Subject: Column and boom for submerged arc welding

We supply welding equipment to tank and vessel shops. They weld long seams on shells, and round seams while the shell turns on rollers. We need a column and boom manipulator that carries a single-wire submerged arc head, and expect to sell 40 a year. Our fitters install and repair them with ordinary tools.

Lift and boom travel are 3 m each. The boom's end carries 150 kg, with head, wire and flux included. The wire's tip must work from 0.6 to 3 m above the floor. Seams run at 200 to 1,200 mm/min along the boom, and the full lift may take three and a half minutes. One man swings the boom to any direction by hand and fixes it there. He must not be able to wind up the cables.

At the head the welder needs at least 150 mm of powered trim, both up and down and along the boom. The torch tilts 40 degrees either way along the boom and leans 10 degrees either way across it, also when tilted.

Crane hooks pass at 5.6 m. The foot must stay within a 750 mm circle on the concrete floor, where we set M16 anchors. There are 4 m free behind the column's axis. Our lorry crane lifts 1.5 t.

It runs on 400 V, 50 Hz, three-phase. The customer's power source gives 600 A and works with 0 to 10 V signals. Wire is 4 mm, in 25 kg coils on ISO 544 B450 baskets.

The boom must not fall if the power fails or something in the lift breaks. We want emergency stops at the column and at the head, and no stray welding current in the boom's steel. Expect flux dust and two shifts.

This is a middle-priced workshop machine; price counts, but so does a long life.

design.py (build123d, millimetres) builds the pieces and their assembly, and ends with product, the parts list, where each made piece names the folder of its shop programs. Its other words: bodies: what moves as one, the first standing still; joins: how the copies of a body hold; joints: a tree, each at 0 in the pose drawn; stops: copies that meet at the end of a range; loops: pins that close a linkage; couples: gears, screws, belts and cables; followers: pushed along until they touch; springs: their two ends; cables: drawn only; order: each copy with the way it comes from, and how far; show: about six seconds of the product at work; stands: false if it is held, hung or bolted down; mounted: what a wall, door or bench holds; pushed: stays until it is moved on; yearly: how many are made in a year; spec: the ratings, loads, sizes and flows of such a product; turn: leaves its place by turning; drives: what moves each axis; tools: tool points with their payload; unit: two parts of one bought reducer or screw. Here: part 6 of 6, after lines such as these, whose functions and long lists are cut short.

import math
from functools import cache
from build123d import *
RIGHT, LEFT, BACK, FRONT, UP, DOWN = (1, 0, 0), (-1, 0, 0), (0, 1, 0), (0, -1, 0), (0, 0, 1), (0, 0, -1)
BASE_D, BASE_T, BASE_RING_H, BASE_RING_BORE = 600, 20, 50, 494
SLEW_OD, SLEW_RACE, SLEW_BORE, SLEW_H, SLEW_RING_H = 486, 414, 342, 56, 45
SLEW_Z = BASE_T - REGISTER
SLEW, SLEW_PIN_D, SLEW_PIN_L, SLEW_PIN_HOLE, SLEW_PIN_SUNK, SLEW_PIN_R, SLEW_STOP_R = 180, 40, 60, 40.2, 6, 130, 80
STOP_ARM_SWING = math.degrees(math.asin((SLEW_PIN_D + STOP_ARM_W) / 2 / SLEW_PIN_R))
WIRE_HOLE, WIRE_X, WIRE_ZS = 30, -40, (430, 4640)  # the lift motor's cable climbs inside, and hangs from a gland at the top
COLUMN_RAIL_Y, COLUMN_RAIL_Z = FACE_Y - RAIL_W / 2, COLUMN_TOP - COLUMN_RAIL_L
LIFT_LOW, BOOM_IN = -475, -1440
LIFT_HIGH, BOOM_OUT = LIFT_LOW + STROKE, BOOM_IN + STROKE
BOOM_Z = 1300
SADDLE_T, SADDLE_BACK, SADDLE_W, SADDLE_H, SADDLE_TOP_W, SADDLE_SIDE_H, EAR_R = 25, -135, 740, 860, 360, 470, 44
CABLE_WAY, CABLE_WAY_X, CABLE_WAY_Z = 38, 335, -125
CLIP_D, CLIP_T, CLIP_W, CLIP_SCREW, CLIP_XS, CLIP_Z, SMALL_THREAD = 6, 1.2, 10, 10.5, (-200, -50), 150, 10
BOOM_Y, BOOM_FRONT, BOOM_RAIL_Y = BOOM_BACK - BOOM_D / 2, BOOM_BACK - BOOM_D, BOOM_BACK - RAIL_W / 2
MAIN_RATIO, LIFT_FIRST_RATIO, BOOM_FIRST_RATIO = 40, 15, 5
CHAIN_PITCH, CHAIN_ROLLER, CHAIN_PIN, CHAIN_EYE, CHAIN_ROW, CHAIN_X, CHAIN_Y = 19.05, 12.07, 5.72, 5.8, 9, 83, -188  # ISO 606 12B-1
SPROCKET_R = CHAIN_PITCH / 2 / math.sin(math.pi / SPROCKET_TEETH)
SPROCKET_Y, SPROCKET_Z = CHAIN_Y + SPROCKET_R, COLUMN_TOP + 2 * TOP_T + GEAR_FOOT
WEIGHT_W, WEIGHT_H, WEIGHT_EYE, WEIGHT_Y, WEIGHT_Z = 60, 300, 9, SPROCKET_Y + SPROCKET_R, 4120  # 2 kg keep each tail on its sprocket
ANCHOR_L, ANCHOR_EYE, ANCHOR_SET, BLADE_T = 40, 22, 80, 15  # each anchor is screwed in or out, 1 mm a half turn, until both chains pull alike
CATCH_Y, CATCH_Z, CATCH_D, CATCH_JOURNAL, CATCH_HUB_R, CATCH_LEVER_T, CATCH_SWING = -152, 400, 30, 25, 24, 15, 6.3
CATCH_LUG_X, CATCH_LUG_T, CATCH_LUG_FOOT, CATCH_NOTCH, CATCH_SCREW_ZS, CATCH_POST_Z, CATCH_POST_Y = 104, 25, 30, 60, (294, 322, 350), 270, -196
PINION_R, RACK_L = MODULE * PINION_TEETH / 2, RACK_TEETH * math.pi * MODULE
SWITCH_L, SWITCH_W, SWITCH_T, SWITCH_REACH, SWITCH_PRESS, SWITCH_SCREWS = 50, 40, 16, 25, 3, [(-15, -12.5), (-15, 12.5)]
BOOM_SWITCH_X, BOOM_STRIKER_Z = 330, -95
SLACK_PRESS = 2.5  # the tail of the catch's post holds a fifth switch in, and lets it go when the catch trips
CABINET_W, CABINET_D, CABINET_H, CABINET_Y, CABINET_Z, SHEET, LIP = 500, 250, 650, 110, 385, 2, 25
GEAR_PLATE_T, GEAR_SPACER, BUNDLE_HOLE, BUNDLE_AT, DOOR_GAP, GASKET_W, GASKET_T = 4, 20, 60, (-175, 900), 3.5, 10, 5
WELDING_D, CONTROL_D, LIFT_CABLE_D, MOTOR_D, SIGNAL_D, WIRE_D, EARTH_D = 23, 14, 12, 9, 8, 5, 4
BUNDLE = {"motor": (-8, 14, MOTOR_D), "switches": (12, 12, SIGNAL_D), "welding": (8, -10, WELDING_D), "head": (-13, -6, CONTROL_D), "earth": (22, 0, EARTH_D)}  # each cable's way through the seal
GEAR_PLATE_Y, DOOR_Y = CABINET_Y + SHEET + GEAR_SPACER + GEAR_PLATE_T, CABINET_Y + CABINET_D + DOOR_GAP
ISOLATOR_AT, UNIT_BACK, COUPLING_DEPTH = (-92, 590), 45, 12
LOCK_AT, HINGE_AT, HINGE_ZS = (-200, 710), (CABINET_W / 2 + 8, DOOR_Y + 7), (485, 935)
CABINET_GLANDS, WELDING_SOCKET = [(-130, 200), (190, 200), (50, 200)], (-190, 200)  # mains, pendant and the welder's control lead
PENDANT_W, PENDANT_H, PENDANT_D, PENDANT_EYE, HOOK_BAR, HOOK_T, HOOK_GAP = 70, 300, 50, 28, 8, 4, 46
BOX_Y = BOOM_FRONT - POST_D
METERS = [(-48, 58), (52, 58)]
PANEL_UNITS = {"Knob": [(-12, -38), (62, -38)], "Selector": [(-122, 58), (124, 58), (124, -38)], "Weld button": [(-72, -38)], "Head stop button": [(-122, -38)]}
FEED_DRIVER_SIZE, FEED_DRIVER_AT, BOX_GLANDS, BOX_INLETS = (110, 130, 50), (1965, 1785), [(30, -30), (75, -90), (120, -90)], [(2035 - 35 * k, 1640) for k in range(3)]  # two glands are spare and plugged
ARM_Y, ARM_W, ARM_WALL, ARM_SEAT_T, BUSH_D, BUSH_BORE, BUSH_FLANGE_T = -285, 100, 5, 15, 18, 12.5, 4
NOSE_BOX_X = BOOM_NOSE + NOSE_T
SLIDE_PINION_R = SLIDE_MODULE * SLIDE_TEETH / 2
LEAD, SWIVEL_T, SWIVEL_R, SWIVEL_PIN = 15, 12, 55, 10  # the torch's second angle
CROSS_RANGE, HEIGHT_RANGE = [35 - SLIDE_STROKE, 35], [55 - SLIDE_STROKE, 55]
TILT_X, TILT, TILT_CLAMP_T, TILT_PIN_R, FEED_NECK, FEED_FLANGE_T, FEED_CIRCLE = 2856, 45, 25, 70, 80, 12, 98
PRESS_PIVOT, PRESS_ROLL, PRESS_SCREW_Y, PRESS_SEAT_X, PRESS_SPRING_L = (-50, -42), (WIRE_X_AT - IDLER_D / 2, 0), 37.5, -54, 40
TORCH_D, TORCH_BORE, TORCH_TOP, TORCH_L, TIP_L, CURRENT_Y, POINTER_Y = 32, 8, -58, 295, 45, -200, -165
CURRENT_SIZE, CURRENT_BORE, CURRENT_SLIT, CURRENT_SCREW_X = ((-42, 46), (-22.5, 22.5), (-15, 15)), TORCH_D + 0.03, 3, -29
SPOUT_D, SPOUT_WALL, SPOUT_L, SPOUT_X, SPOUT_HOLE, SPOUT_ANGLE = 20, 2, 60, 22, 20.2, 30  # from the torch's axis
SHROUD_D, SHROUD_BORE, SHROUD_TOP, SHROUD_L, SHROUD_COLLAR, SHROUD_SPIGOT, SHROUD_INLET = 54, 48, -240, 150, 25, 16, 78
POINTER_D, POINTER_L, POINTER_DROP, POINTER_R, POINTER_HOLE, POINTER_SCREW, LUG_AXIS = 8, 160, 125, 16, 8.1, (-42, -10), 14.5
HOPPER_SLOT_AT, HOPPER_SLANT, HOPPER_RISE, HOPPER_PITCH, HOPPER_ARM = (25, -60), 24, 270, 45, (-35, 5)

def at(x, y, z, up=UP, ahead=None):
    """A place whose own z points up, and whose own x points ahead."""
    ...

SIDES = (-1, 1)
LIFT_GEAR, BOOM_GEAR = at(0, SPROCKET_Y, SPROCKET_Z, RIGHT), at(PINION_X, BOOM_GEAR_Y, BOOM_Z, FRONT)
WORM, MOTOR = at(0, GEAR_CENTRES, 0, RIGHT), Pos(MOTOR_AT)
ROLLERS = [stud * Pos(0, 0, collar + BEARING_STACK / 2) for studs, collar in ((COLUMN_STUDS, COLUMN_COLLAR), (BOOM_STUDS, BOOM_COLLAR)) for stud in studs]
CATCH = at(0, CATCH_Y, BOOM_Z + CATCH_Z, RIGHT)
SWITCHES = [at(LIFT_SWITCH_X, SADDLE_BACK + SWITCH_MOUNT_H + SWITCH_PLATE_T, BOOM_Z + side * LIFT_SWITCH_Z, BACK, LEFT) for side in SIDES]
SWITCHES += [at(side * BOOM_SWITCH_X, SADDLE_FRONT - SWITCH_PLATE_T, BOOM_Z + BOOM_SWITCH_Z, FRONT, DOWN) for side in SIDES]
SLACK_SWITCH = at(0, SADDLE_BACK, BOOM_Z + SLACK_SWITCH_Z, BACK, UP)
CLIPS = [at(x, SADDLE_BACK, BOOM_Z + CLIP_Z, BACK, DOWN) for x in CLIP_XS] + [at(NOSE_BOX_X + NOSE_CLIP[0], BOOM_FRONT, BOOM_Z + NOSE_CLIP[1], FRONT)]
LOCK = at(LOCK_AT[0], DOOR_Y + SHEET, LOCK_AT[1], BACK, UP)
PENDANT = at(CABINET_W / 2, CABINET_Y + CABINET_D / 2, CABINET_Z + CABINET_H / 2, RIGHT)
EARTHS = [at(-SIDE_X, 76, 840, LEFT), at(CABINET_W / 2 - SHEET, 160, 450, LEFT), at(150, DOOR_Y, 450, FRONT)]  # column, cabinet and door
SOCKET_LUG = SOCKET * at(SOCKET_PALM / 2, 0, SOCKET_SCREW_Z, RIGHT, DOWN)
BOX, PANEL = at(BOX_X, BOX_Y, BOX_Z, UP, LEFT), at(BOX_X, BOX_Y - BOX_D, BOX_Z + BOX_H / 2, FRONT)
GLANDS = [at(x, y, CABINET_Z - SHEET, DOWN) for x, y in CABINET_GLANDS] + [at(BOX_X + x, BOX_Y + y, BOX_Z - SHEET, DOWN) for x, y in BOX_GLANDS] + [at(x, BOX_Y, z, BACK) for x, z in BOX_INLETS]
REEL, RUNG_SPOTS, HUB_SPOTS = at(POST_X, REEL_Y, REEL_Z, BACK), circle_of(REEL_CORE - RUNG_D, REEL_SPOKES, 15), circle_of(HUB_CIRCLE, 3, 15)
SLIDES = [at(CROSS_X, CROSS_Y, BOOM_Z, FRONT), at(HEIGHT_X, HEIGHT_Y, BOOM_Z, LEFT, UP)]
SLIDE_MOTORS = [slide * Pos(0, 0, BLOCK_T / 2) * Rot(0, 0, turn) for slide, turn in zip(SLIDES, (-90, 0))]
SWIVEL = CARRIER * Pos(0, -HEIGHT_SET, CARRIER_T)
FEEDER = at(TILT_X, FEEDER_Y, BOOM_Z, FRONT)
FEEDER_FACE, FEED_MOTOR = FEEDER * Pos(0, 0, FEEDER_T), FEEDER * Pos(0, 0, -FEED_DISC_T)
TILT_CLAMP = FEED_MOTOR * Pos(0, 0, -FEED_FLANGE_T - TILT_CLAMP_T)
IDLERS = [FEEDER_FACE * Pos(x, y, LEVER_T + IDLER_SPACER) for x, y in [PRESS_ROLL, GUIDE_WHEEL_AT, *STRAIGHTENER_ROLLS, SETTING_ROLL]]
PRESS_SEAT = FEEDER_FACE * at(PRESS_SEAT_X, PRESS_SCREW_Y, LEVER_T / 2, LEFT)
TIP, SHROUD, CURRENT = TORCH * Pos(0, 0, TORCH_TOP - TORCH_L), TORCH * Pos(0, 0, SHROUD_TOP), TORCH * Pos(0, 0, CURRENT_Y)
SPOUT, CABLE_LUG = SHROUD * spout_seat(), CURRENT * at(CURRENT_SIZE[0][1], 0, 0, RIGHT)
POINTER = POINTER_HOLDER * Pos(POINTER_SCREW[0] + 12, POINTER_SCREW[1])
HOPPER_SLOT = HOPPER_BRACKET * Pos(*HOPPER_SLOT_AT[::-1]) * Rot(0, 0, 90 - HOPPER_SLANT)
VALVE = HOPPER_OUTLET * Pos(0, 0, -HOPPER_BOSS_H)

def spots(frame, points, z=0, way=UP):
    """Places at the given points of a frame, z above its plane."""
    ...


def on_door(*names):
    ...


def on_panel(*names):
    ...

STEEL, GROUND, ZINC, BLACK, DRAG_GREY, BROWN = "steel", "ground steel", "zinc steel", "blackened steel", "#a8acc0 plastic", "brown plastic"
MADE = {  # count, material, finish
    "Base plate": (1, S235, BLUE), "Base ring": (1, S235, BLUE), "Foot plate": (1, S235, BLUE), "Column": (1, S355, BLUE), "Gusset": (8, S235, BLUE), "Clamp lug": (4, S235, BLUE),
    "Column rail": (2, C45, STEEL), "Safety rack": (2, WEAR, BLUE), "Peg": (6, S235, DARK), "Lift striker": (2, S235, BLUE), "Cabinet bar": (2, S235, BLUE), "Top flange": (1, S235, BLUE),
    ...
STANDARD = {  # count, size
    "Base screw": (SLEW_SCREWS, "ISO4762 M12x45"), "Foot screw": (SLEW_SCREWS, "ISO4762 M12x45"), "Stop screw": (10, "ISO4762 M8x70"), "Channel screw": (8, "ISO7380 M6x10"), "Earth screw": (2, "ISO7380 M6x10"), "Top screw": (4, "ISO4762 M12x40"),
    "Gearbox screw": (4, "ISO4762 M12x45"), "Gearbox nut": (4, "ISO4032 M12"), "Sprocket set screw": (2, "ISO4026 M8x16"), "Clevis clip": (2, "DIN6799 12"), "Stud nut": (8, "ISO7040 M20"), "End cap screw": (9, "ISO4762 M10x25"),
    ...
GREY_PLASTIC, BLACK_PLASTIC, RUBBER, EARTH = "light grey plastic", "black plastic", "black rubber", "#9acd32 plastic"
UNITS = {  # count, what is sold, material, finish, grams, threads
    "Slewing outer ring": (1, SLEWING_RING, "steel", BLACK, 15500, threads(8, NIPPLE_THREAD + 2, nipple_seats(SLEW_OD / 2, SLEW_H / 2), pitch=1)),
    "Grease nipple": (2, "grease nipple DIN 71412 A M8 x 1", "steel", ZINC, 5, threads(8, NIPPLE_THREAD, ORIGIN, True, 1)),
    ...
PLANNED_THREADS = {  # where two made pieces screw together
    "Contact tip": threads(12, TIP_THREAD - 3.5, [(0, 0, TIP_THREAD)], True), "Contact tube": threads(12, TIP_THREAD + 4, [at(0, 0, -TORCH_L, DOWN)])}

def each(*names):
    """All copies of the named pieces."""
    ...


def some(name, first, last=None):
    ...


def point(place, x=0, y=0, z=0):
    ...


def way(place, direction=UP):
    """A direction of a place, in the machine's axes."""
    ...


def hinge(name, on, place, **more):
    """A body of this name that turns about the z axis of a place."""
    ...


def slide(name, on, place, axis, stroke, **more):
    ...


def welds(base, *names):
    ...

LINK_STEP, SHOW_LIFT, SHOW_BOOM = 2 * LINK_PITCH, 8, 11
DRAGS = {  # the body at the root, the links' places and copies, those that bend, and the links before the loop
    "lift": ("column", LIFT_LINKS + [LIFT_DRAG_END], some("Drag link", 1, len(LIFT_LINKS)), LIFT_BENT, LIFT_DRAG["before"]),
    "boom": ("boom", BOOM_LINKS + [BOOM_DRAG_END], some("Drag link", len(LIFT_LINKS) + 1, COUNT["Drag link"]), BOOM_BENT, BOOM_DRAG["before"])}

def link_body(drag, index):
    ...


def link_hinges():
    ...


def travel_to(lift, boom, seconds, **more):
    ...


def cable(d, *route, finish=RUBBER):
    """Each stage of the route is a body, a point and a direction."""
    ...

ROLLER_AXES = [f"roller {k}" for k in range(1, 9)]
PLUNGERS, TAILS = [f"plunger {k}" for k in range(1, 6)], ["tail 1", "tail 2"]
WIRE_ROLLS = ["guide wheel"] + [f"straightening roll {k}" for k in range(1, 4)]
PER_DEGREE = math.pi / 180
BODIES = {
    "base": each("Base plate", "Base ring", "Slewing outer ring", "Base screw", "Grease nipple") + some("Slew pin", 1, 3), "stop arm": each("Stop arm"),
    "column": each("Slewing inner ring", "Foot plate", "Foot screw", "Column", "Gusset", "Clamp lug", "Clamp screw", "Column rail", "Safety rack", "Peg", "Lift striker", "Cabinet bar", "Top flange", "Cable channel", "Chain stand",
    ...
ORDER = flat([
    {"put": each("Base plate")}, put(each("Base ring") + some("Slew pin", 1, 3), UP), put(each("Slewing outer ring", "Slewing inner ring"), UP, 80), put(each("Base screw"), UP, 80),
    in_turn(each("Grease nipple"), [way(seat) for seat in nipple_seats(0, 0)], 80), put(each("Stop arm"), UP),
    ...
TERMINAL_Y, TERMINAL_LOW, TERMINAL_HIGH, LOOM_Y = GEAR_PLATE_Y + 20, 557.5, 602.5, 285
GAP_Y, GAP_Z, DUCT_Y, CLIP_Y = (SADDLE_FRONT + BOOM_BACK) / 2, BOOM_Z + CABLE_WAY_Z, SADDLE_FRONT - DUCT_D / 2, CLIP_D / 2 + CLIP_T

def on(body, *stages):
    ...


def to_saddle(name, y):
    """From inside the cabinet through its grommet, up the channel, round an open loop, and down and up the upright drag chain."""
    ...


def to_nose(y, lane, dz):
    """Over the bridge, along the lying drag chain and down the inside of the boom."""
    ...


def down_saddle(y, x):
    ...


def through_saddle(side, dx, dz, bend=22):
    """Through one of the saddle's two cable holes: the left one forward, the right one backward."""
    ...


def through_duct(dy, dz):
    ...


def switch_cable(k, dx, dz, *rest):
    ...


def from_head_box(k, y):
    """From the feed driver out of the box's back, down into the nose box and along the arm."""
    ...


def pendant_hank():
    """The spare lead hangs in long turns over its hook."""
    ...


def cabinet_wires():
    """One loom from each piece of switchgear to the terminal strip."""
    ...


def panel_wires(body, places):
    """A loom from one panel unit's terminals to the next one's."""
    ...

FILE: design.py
# Supply rails, and what hangs on them:
# 400 V three-phase, 50 Hz, 10 A: mains cable 5 x 2.5, isolator on the gear plate, breaker, main contactor. The door carries 24 V only.
#   Lift motor, 1.1 A (4.5 A starting), and its brake through the rectifier: motor protector and two interlocked reversing contactors; 7 x 1.5 up the inside of the column.
#   Boom motor, 0.8 A: inverter of 1.3 A, which also guards it against overload; screened 4 x 1.5 in the upright drag chain. The pendant's knob sets the welding speed, and its readout shows it.
# 24 V AC, 2 A, from the fused transformer: contactor coils, lamp, buttons, pendant and five switches (12 x 0.5 to the junction box); each limit switch blocks only its own direction, and the slack switch blocks lowering.
#   The three stop buttons are in series on the safety relay, which drops the main contactor, the head's contactor, the inverter's enable and, by the welder's control lead, the weld; the brake then falls in.
# 42 V AC, 6 A, from the transformer, and 24 V DC, 5 A, from the power supply, both through the head's contactor: 18 x 1 through both drag chains to the feed driver.
#   Its cores: four for the two rails, four for the stop button, two for the weld button, four for the meters, two for the voltage knob, a spare and the earth. Meters and knob work on the welding source's 0 to 10 V signals.
#   Wire feed motor, 3.5 A: 2 x 2.5; slide motors, 2.2 A each: 2 x 1, with a current limit that stalls them harmlessly at the slides' ends. These low-voltage motors have no earth core that welding current could take.
# Welding current, 600 A at 85 % duty from an outside source: panel socket, 150 mm2 through both drag chains to the current clamp; the work lead goes straight from source to work.
#   Torch, feeder plate, wire and reel are live at 44 V under load. They are insulated from feed motor, slides, hopper, shroud, pointer and post, and the arm once more from the boom.
# Earth: the mains core goes to the earth bar; from there one wire each to the column's earth screw and the studs of cabinet and door, and one core in the cables of lift, boom and head box.
CABLES = [
    *[cable(6, ("catch", (x, CHAIN_Y, BOOM_Z + CATCH_Z + ANCHOR_SET + ANCHOR_EYE + 2 * CHAIN_PITCH + 6), UP),
            *on("column", ((x, CHAIN_Y, SPROCKET_Z), UP), ((x, SPROCKET_Y, SPROCKET_Z + SPROCKET_R), BACK), ((x, WEIGHT_Y, SPROCKET_Z), DOWN)), (tail, (x, WEIGHT_Y, WEIGHT_Z + 2 * CHAIN_PITCH + 6), DOWN), finish=STEEL)
      for tail, side in zip(TAILS, SIDES) for x in (side * CHAIN_X - CHAIN_ROW, side * CHAIN_X + CHAIN_ROW)],
    cable(CONTROL_D, *on("column", ((*CABINET_GLANDS[0], 340), UP), ((*CABINET_GLANDS[0], 410), UP), ((ISOLATOR_AT[0], TERMINAL_Y, 556), UP))),
    cable(SIGNAL_D, *on("column", ((-99, GEAR_PLATE_Y + 39, 617), BACK), ((-112, 230, 665), UP), ((-112, 240, 815), UP), ((-102, GEAR_PLATE_Y + 49, 866), FRONT))),
    cable(SIGNAL_D, *on("column", ((140, TERMINAL_Y, TERMINAL_LOW), DOWN), ((*CABINET_GLANDS[1], 410), DOWN), ((*CABINET_GLANDS[1], 350), DOWN), ((225, 175, 305), (0.8, -0.6, 0)), ((256, 150, 360), UP)), *pendant_hank(),
          *on("column", ((300, 190, 450), (0, 0.9, -0.4)), (point(PENDANT, 0, -PENDANT_H / 2 - 30, PENDANT_D / 2), UP), (point(PENDANT, 0, -PENDANT_H / 2, PENDANT_D / 2), UP))),
    cable(LIFT_CABLE_D, *on("column", ((WIRE_X, 150, TERMINAL_LOW), DOWN), ((WIRE_X, 150, WIRE_ZS[0] + 40), DOWN), ((WIRE_X, CABINET_Y, WIRE_ZS[0]), FRONT), ((WIRE_X, 90, WIRE_ZS[0]), FRONT), ((WIRE_X, 50, WIRE_ZS[0] + 40), UP),
                  ((WIRE_X, 50, WIRE_ZS[1] - 40), UP), ((WIRE_X, 90, WIRE_ZS[1]), BACK), ((WIRE_X, 130, WIRE_ZS[1]), BACK), ((-80, 180, 4690), (-0.6, 0.1, 0.8)), ((-190, 170, 4820), (-0.5, -0.1, 0.9)), ((-210, 155, 4900), UP))),
    cable(MOTOR_D, *on("column", ((160, GEAR_PLATE_Y + 84.5, 794), BACK), ((100, LOOM_Y, 810), LEFT), ((-140, 240, 915), (-0.7, -0.7, 0))), *to_saddle("motor", -15), *down_saddle(-15, -370),
          *on("saddle", ((-CABLE_WAY_X - 10, -65, 1250), DOWN)), *through_saddle(-1, -3, -7, 30), *through_duct(0, -7), *through_saddle(1, 3, -7, 30), *on("saddle", ((426, 75, GAP_Z), BACK), ((426, 122, 1230), UP))),
    cable(SIGNAL_D, *on("column", ((-45, GEAR_PLATE_Y + 29, 562), BACK), ((-85, 225, 555), LEFT), ((-140, 230, 680), UP), ((-150, 215, 780), UP), ((-163, 180, 860), UP)), *to_saddle("switches", -32), *down_saddle(-32, -385),
          *on("saddle", ((-300, -112, 1370), DOWN), ((-300, -112, 1310), DOWN))),
    switch_cable(0, -8, 6, *on("saddle", ((-265, GAP_Y, 1225), UP), ((-285, GAP_Y, 1275), LEFT), ((20 - BOOM_SWITCH_X, GAP_Y, 1275), LEFT))),
    switch_cable(1, 0, 10, *through_duct(0, 9), *on("saddle", ((270, GAP_Y, 1220), UP), ((290, GAP_Y, 1255), RIGHT), ((BOOM_SWITCH_X - 20, GAP_Y, 1255), RIGHT))),
    switch_cable(2, 8, 4, *through_duct(3, 3), *through_saddle(1, -8, 4), *on("saddle", ((290, -80, 1125), (-0.8, 0, -0.6)), (point(SWITCHES[0], -SWITCH_L, 0, 8), LEFT))),
    switch_cable(3, 0, 0, *through_duct(-3, 2), *through_saddle(1, 0, 2), *on("saddle", ((300, -10, GAP_Z), BACK), ((260, 45, 1240), UP), ((260, 45, 1445), UP), ((265, -35, 1512), FRONT), (point(SWITCHES[1], -SWITCH_L, 0, 8), LEFT))),
    cable(CLIP_D, *on("saddle", ((-255, -125, 1310), UP), ((-255, -128, 1400), UP), *[((x, SADDLE_BACK + CLIP_Y, BOOM_Z + CLIP_Z), RIGHT) for x in CLIP_XS], ((0, -128, 1500), UP), (point(SLACK_SWITCH, -SWITCH_L, 0, 8), UP))),
    cable(WELDING_D, *on("column", (point(SOCKET_LUG, 31, 0, LUG_AXIS), UP), (point(SOCKET_LUG, 64, 0, LUG_AXIS), UP), ((-167, 200, 815), UP)), *to_saddle("welding", 30), *to_nose(30, 22, -11),
          *on("boom", ((2360, ARM_Y, BOOM_Z - 11), RIGHT)), ("cross slide", (2600, -200, 1250), RIGHT), ("height slide", (2840, -215, 1140), (0.8, -0.5, -0.3)),
          *on("tilt", *[(point(CABLE_LUG, x, 0, LUG_AXIS), FRONT) for x in (150, 64, 31)])),
    cable(CONTROL_D, *on("column", ((-45, 152, TERMINAL_HIGH), UP), ((-90, 155, 648), LEFT), ((-205, 170, 730), UP), ((-195, 185, 825), UP)), *to_saddle("head", 5), *to_nose(5, -8, 11),
          *on("boom", ((1975, -310, 1380), UP), ((BOX_INLETS[0][0], -310, 1570), UP), (point(GLANDS[6], z=28), FRONT), (point(GLANDS[6], z=-34.5), FRONT), ((2020, BOX_Y - 83, 1686), (-0.3, 0, 0.95)), ((2005, BOX_Y - 34.5, 1733), BACK))),
    cable(CLIP_D, *on("boom", ((1930, BOX_Y - 25, 1720), DOWN), (point(GLANDS[3], z=-15), DOWN), (point(GLANDS[3], z=35), DOWN), ((2005, -365, 1400), DOWN), (point(CLIPS[2], 0, 8, CLIP_Y), DOWN), (point(CLIPS[2], 0, -8, CLIP_Y), DOWN),
                      ((1950, -370, 1180), DOWN), ((2020, -365, 1085), RIGHT), ((2100, -350, 1165), UP), ((2160, -385, 1205), (0.8, -0.6, 0)), (point(SLIDE_MOTORS[0], 105, -26, 32), RIGHT))),
    cable(6, *from_head_box(1, ARM_Y - 12), *on("boom", ((2430, -250, 1340), RIGHT)), *on("cross slide", ((2583, -310, 1405), FRONT), (point(SLIDE_MOTORS[1], 110, 34, 32), FRONT))),
    cable(SIGNAL_D, *from_head_box(2, ARM_Y + 12), ("cross slide", (2580, -190, 1330), RIGHT), ("height slide", (2790, -190, 1310), RIGHT), ("tilt", point(FEED_MOTOR, z=-230), FRONT)),
    cable(SIGNAL_D, *on("column", ((160, TERMINAL_Y, 595), RIGHT), ((215, 220, 605), BACK), ((215, 300, 565), BACK)),
          *[stage for unit in on_door("Stop button") for stage in on("door", ((140, 325, 605), LEFT), (point(unit, 30, 0, -80), LEFT), (point(unit, -6, 0, -47), BACK))]),
    cable(SIGNAL_D, *on("column", ((*CABINET_GLANDS[2], 340), UP), ((*CABINET_GLANDS[2], 410), UP), ((50, TERMINAL_Y, TERMINAL_LOW), UP))),
    cable(EARTH_D, *on("column", ((-31, GEAR_PLATE_Y + 29, 562), BACK), ((-85, 215, 535), LEFT), ((-135, 160, 600), UP), ((-135, 135, 720), UP), ((-140, 150, 870), UP), *[((BUNDLE_AT[0] + BUNDLE["earth"][0], y, BUNDLE_AT[1]), FRONT) for y in (125, 100)], (point(EARTHS[0], 0, -6, 2), DOWN)), finish=EARTH),
    cable(EARTH_D, *on("column", ((155, TERMINAL_Y, TERMINAL_LOW), DOWN), (point(EARTHS[1], z=20), RIGHT)), finish=EARTH),
    cable(EARTH_D, *on("column", ((120, TERMINAL_Y, TERMINAL_LOW), DOWN), ((215, 250, 490), BACK), ((215, 300, 440), BACK)), ("door", point(EARTHS[2], z=20), BACK), finish=EARTH),
    cable(6, *on("boom", ((1930, BOX_Y - 34.5, 1837), FRONT), ((1925, BOX_Y - 65, 1835), FRONT), (point(PANEL, *METERS[1], SHEET - 47), FRONT))),
    *cabinet_wires(), *panel_wires("door", on_door("Power lamp", "Push button", "Stop button")), *panel_wires("boom", spots(PANEL, METERS, SHEET) + on_panel(*PANEL_UNITS)),
    cable(24, ("hopper", point(VALVE, z=-72), way(VALVE, DOWN)), ("shroud", point(SPOUT, z=SPOUT_L), way(SPOUT, DOWN)), finish="#6f6a80 rubber")]  # the flux hose; it is pushed onto valve and spout, and ends at their mouths here

product = {
    "name": "Welding column and boom manipulator, 3 x 3 m, with submerged arc head",
    "yearly": 40,
    "pieces": {**{name: {"folder": name.lower().replace(" ", "_"), "material": material, "finish": finish, **({"threads": PLANNED_THREADS[name]} if name in PLANNED_THREADS else {})} for name, (_, material, finish) in MADE.items()},
               **{name: {"bought": size} for name, (_, size) in STANDARD.items()},
               **{name: dict(zip(("bought", "material", "finish", "grams", "threads"), line[1:])) for name, line in UNITS.items()}},
    "bodies": BODIES,
    "joins": [
        *welds("Base plate-1", "Base ring"), *welds("Foot plate-1", "Column", "Gusset", "Clamp lug"), *[[pin, plate, "weld"] for pin, plate in zip(each("Slew pin"), 3 * each("Base plate") + each("Foot plate"))],
        *welds("Column-1", "Gusset", "Column rail", "Safety rack", "Peg", "Lift striker", "Cabinet bar", "Top flange"), *welds("Cable channel-1", "Chain stand"), *welds("Top plate-1", "Gearbox pad"),
        *welds("Saddle plate-1", "Stop lug", "Switch mount", "Cable duct"), *welds("Catch shaft-1", "Pawl", "Catch lever"), *welds("Bridge-1", "Bridge foot"), *welds("Boom-1", "Boom rail", "Tail plate", "Nose plate", "Tray bracket"),
        *welds("Cabinet shell-1", "Cabinet roof", "Cabinet floor", "Cabinet lip", "Hinge pin leaf", "Pendant hook"), *welds("Cabinet door-1", "Hinge door leaf"), *welds("Box shell-1", "Box roof", "Box floor"), *welds("Post-1", "Spindle", "Eye arm"),
        *welds("Arm-1", "Arm flange", "Arm seat"), *welds("Slide end-2", "Link plate"), *welds("Swivel plate-1", "Tilt clamp"), *welds("Tilt clamp-1", "Hopper bracket"), *welds("Reel flange-1", "Reel rung"),
        *welds("Flux shroud-1", "Flux spout"), *welds("Hopper wrap-1", "Hopper side", "Hopper rim", "Hopper boss"), *welds("Hopper wall-1", "Hopper wrap", "Hopper side", "Hopper rim", "Hopper pad"),
        *[[ring, seat, "press"] for rings, seats in (("Bearing cup", each("Roller")), ("Bearing cone", each("Column stud", "Boom stud"))) for ring, seat in zip(each(rings), 2 * seats)],
        *[[bush, f"Slide block-{1 + k // 4}", "press"] for k, bush in enumerate(each("Slide bush"))],
        *[[bush, seat, "press"] for bush, seat in zip(each("Pinion bush", "Locating pin"), each("Slide block") + 2 * each("Top flange") + 2 * each("Nose plate"))],
        *[[clip, pin, "snap"] for clip, pin in zip(each("Clevis clip"), each("Clevis pin"))], ["Current clamp-1", "Contact tube-1", "clamp"], ["Tilt sleeve-1", "Tilt pin-1", "glue"],
        *[[bush, "Cable duct-1", "glue"] for bush in each("Duct bush")],
        *[[stud, base, "weld"] for stud, base in zip(each("Earth stud"), each("Cabinet shell", "Cabinet door"))], ["Door gasket-1", "Cabinet door-1", "glue"], ["Cabinet grommet-1", "Cabinet shell-1", "snap"],
        *[[nut, "Box shell-1", "press"] for nut in each("Clinch nut")], *[[meter, "Box panel-1", "snap"] for meter in each("Meter")],
        ["Tilt pin-1", "Feeder plate-1", "press"], ["Swivel pin-1", "Carrier plate-1", "press"], ["Circlip-1", "Feed motor-1", "snap"],
        ["Pendant-1", "Pendant hook-1", "linked"],  # its eye hangs on an open hook, and lifts off
        *[[copies[k - 1], copies[k], "linked"] for drag, (_, _, copies, _, _) in DRAGS.items() for k in range(1, len(copies)) if link_body(drag, k - 1) == link_body(drag, k)]],
    "joints": [
        {**hinge("slew", "base", Pos(0, 0, SLEW_Z + SLEW_H / 2), range=[-SLEW, SLEW], holds_by=["Clamp screw-1", "Base ring-1"]), "moves": "column"},
        hinge("stop arm", "base", Pos(0, 0, BASE_T), range=[-STOP_ARM_SWING, STOP_ARM_SWING], lifts_off=True),
        {**slide("lift", "column", Pos(0, COLUMN_RAIL_Y, BOOM_Z), UP, (LIFT_LOW, LIFT_HIGH)), "moves": "saddle"},
        slide("boom", "saddle", Pos(0, BOOM_RAIL_Y, BOOM_Z), RIGHT, (BOOM_IN, BOOM_OUT)),
        slide("cross slide", "boom", SLIDES[0], RIGHT, CROSS_RANGE), slide("height slide", "cross slide", SLIDES[1], UP, HEIGHT_RANGE),
        hinge("lead", "height slide", SWIVEL, range=[-LEAD, LEAD], holds_by=["Swivel washer-1", "Swivel plate-1"]),
        hinge("tilt", "lead", TILT_CLAMP, range=[-TILT, TILT], holds_by=["Tilt clamp-1", "Feed motor-1"]), hinge("wire feed", "tilt", FEEDER),
        hinge("sprockets", "column", LIFT_GEAR), hinge("lift worm", "column", LIFT_GEAR * WORM), hinge("lift rotor", "column", LIFT_GEAR * MOTOR),
        *[{**slide(name, "column", Pos(side * (CHAIN_X - CHAIN_ROW), WEIGHT_Y, SPROCKET_Z), DOWN, (LIFT_LOW, LIFT_HIGH)), "type": "cord"} for name, side in zip(TAILS, SIDES)],
        hinge("pinion", "saddle", BOOM_GEAR), hinge("boom worm", "saddle", BOOM_GEAR * WORM), hinge("boom rotor", "saddle", BOOM_GEAR * MOTOR),
        *[hinge(name, "saddle", roller) for name, roller in zip(ROLLER_AXES, ROLLERS)],
        *[slide(name, "saddle", switch * Pos(0, 0, SWITCH_T / 2), way(switch, LEFT), (-pressed, SWITCH_PRESS + 2 - pressed)) for name, switch, pressed in zip(PLUNGERS, SWITCHES + [SLACK_SWITCH], (0, 0, 0, 0, SLACK_PRESS))],
        hinge("catch", "saddle", CATCH, range=[0, CATCH_SWING], holds_by="load"),
        hinge("cross pinion", "boom", SLIDES[0]), hinge("height pinion", "cross slide", SLIDES[1]), hinge("reel", "boom", REEL, holds_by=["Reel washer-1", "Reel hub-1"]),
        hinge("pressure arm", "tilt", FEEDER_FACE * Pos(*PRESS_PIVOT), range=[0, 4]), hinge("pressure roll", "pressure arm", IDLERS[0]),
        *[hinge(name, "tilt", idler) for name, idler in zip(WIRE_ROLLS, IDLERS[1:])],
        hinge("shroud", "tilt", SHROUD, type="turn-slide", range={"slide": [-160, CURRENT_Y + CURRENT_SIZE[2][0] - SHROUD_TOP], "turn": [-90, 0]}, comes_out=True, holds_by=["Torch knob-2", "Contact tube-1"]),
        hinge("pointer", "tilt", POINTER * at(0, 0, 0, LEFT), type="turn-slide", range={"slide": [0, 30], "turn": [0, 90]}, comes_out=True, holds_by=["Pointer knob-1", "Pointer-1"]),
        slide("hopper", "lead", HOPPER_SLOT, way(HOPPER_SLOT, RIGHT), (0, HOPPER_RISE), holds_by=["Hopper washer-1", "Hopper bracket-1"]),
        hinge("flux valve", "hopper", VALVE * at(0, 0, -25, BACK), range=[0, 90], holds_by=["Valve plug-1", "Valve body-1"]),
        hinge("lock", "door", LOCK, range=[-90, 0], holds_by=["Lock knob-1", "Lock body-1"]), hinge("door", "column", at(*HINGE_AT, HINGE_ZS[0], DOWN), range=[0, 170], holds_by="hand", lifts_off=True),
        *link_hinges()],
    "stops": [{"joint": "catch", "at": 0, "between": ["Catch lever-1", "Saddle plate-1"]}, {"joint": "catch", "at": CATCH_SWING, "between": ["Pawl-1", "Safety rack-1"]},
              *[{"joint": "tilt", "at": side * TILT, "between": ["Tilt sleeve-1", "Tilt clamp-1"]} for side in SIDES],
              *[{"joint": joint, "at": side * end, "between": ["Stop arm-1", pin]} for joint, end in (("slew", SLEW), ("stop arm", STOP_ARM_SWING)) for side, pin in zip(SIDES, some("Slew pin", 2, 3))],
              *[{"joint": "hopper", "at": end, "between": [knob, "Hopper bracket-1"]} for end, knob in zip((0, HOPPER_RISE), each("Hopper knob"))],
              *[{"joint": "lead", "at": side * LEAD, "between": ["Swivel plate-1", "Swivel screw-1"]} for side in SIDES]],
    "loops": [{"between": [link_body(drag, bent.stop - 1), "saddle"], "at": point(places[bent.stop]), "axis": list(BACK)} for drag, (_, places, _, bent, _) in DRAGS.items()],
    "couples": [
        {"follows": "sprockets", "drive": "lift", "ratio": -1 / (SPROCKET_R * PER_DEGREE), "cable": True},
        *[{"follows": name, "drive": "sprockets", "ratio": -SPROCKET_R * PER_DEGREE, "drum": sprocket} for name, sprocket in zip(TAILS, each("Sprocket"))],
        {"follows": "lift worm", "drive": "sprockets", "ratio": MAIN_RATIO, "between": ["Lift worm-1", "Lift wheel-1"], "unit": True},
        {"follows": "lift rotor", "drive": "lift worm", "ratio": LIFT_FIRST_RATIO, "between": ["Lift rotor-1", "Lift worm-1"], "unit": True},
        {"follows": "pinion", "drive": "boom", "ratio": -1 / (PINION_R * PER_DEGREE), "between": ["Boom pinion-1", "Boom rack-1"]},
        {"follows": "boom worm", "drive": "pinion", "ratio": MAIN_RATIO, "between": ["Boom worm-1", "Boom wheel-1"], "unit": True},
        {"follows": "boom rotor", "drive": "boom worm", "ratio": BOOM_FIRST_RATIO, "between": ["Boom rotor-1", "Boom worm-1"], "unit": True},
        *[{"follows": name, "drive": joint, "ratio": 1 / (SLIDE_PINION_R * PER_DEGREE), "between": [f"Slide pinion-{k}", f"Slide rack-{k}"]} for k, name, joint in ((1, "cross pinion", "cross slide"), (2, "height pinion", "height slide"))],
        *[{"follows": f"roller {k}", "drive": "lift", "between": [f"Roller-{k}", f"Column rail-{2 - k % 2}"], "friction": True} for k in range(1, 5)],
        *[{"follows": f"roller {k}", "drive": "boom", "between": [f"Roller-{k}", f"Boom rail-{rail}"], "friction": True} for k, rail in zip(range(5, 9), (2, 2, 1, 1))],
        {"follows": "pressure roll", "drive": "wire feed", "between": ["Pressure roll-1", "Feed roll-1"], "friction": True}],  # the wire between them turns it, and pulls the reel round
    "followers": [{"joint": name, "between": [f"Switch plunger-{k}", striker], "toward": -1} for k, (name, striker) in enumerate(zip(PLUNGERS, each("Lift striker", "Boom striker", "Catch post")), 1)]
                 + [{"joint": "stop arm", "between": ["Stop arm-1", "Slew pin-4"], "pushed": True}],
    "springs": [{"copy": "Catch spring-1", "from": ["saddle", [0, CATCH_POST_Y, BOOM_Z + CATCH_POST_Z]], "to": ["catch", [0, CATCH_POST_Y, BOOM_Z + CATCH_Z]]},
                {"copy": "Pressure spring-1", "from": ["tilt", point(PRESS_SEAT, z=PRESS_SPRING_L)], "to": ["pressure arm", point(PRESS_SEAT)]}],
    "drives": [
        {"joint": "lift", "by": ["Lift stator-1", "Lift rotor-1"], "rated": 9100, "peak": 16000, "speed": 18, "brake": True},
        {"joint": "boom", "by": ["Boom stator-1", "Boom rotor-1"], "rated": 6800, "peak": 10000, "speed": 23},
        {"joint": "cross slide", "by": ["Slide gearbox-1", "Slide motor shaft-1"], "rated": 1450, "peak": 2200, "speed": 8},
        {"joint": "height slide", "by": ["Slide gearbox-2", "Slide motor shaft-2"], "rated": 1450, "peak": 2200, "speed": 8},
        {"joint": "wire feed", "by": ["Feed motor-1", "Feed shaft-1"], "rated": 20, "peak": 35, "speed": 190}],
    "tools": [{"on": "Contact tip-1", "at": point(TIP, z=-TIP_L), "payload_kg": 12},
              {"on": "Nose plate-1", "at": [NOSE_BOX_X, BOOM_Y, BOOM_Z], "payload_kg": 150}],  # the boom's rating, of which the head as drawn takes its share
    "cables": CABLES,
    "order": ORDER,
    "show": [{"move": {"lock": -90}, "seconds": 0.2}, *[travel_to(min(k / 2, SHOW_LIFT), k / 2, 0.13, slew=-k) for k in range(1, 2 * SHOW_BOOM + 1)],
             {"move": {"height slide": -100, "cross slide": -80, "flux valve": 90}, "seconds": 0.8},
             *[travel_to(SHOW_LIFT, SHOW_BOOM - k / 2, 0.25, **{"wire feed": 90 * k, "reel": 12 * k}) for k in range(1, 11)]],
    "stands": False,
    "mounted": ["Base plate-1"],
    "spec": {"grams": 1200000, "volts": 400},
}
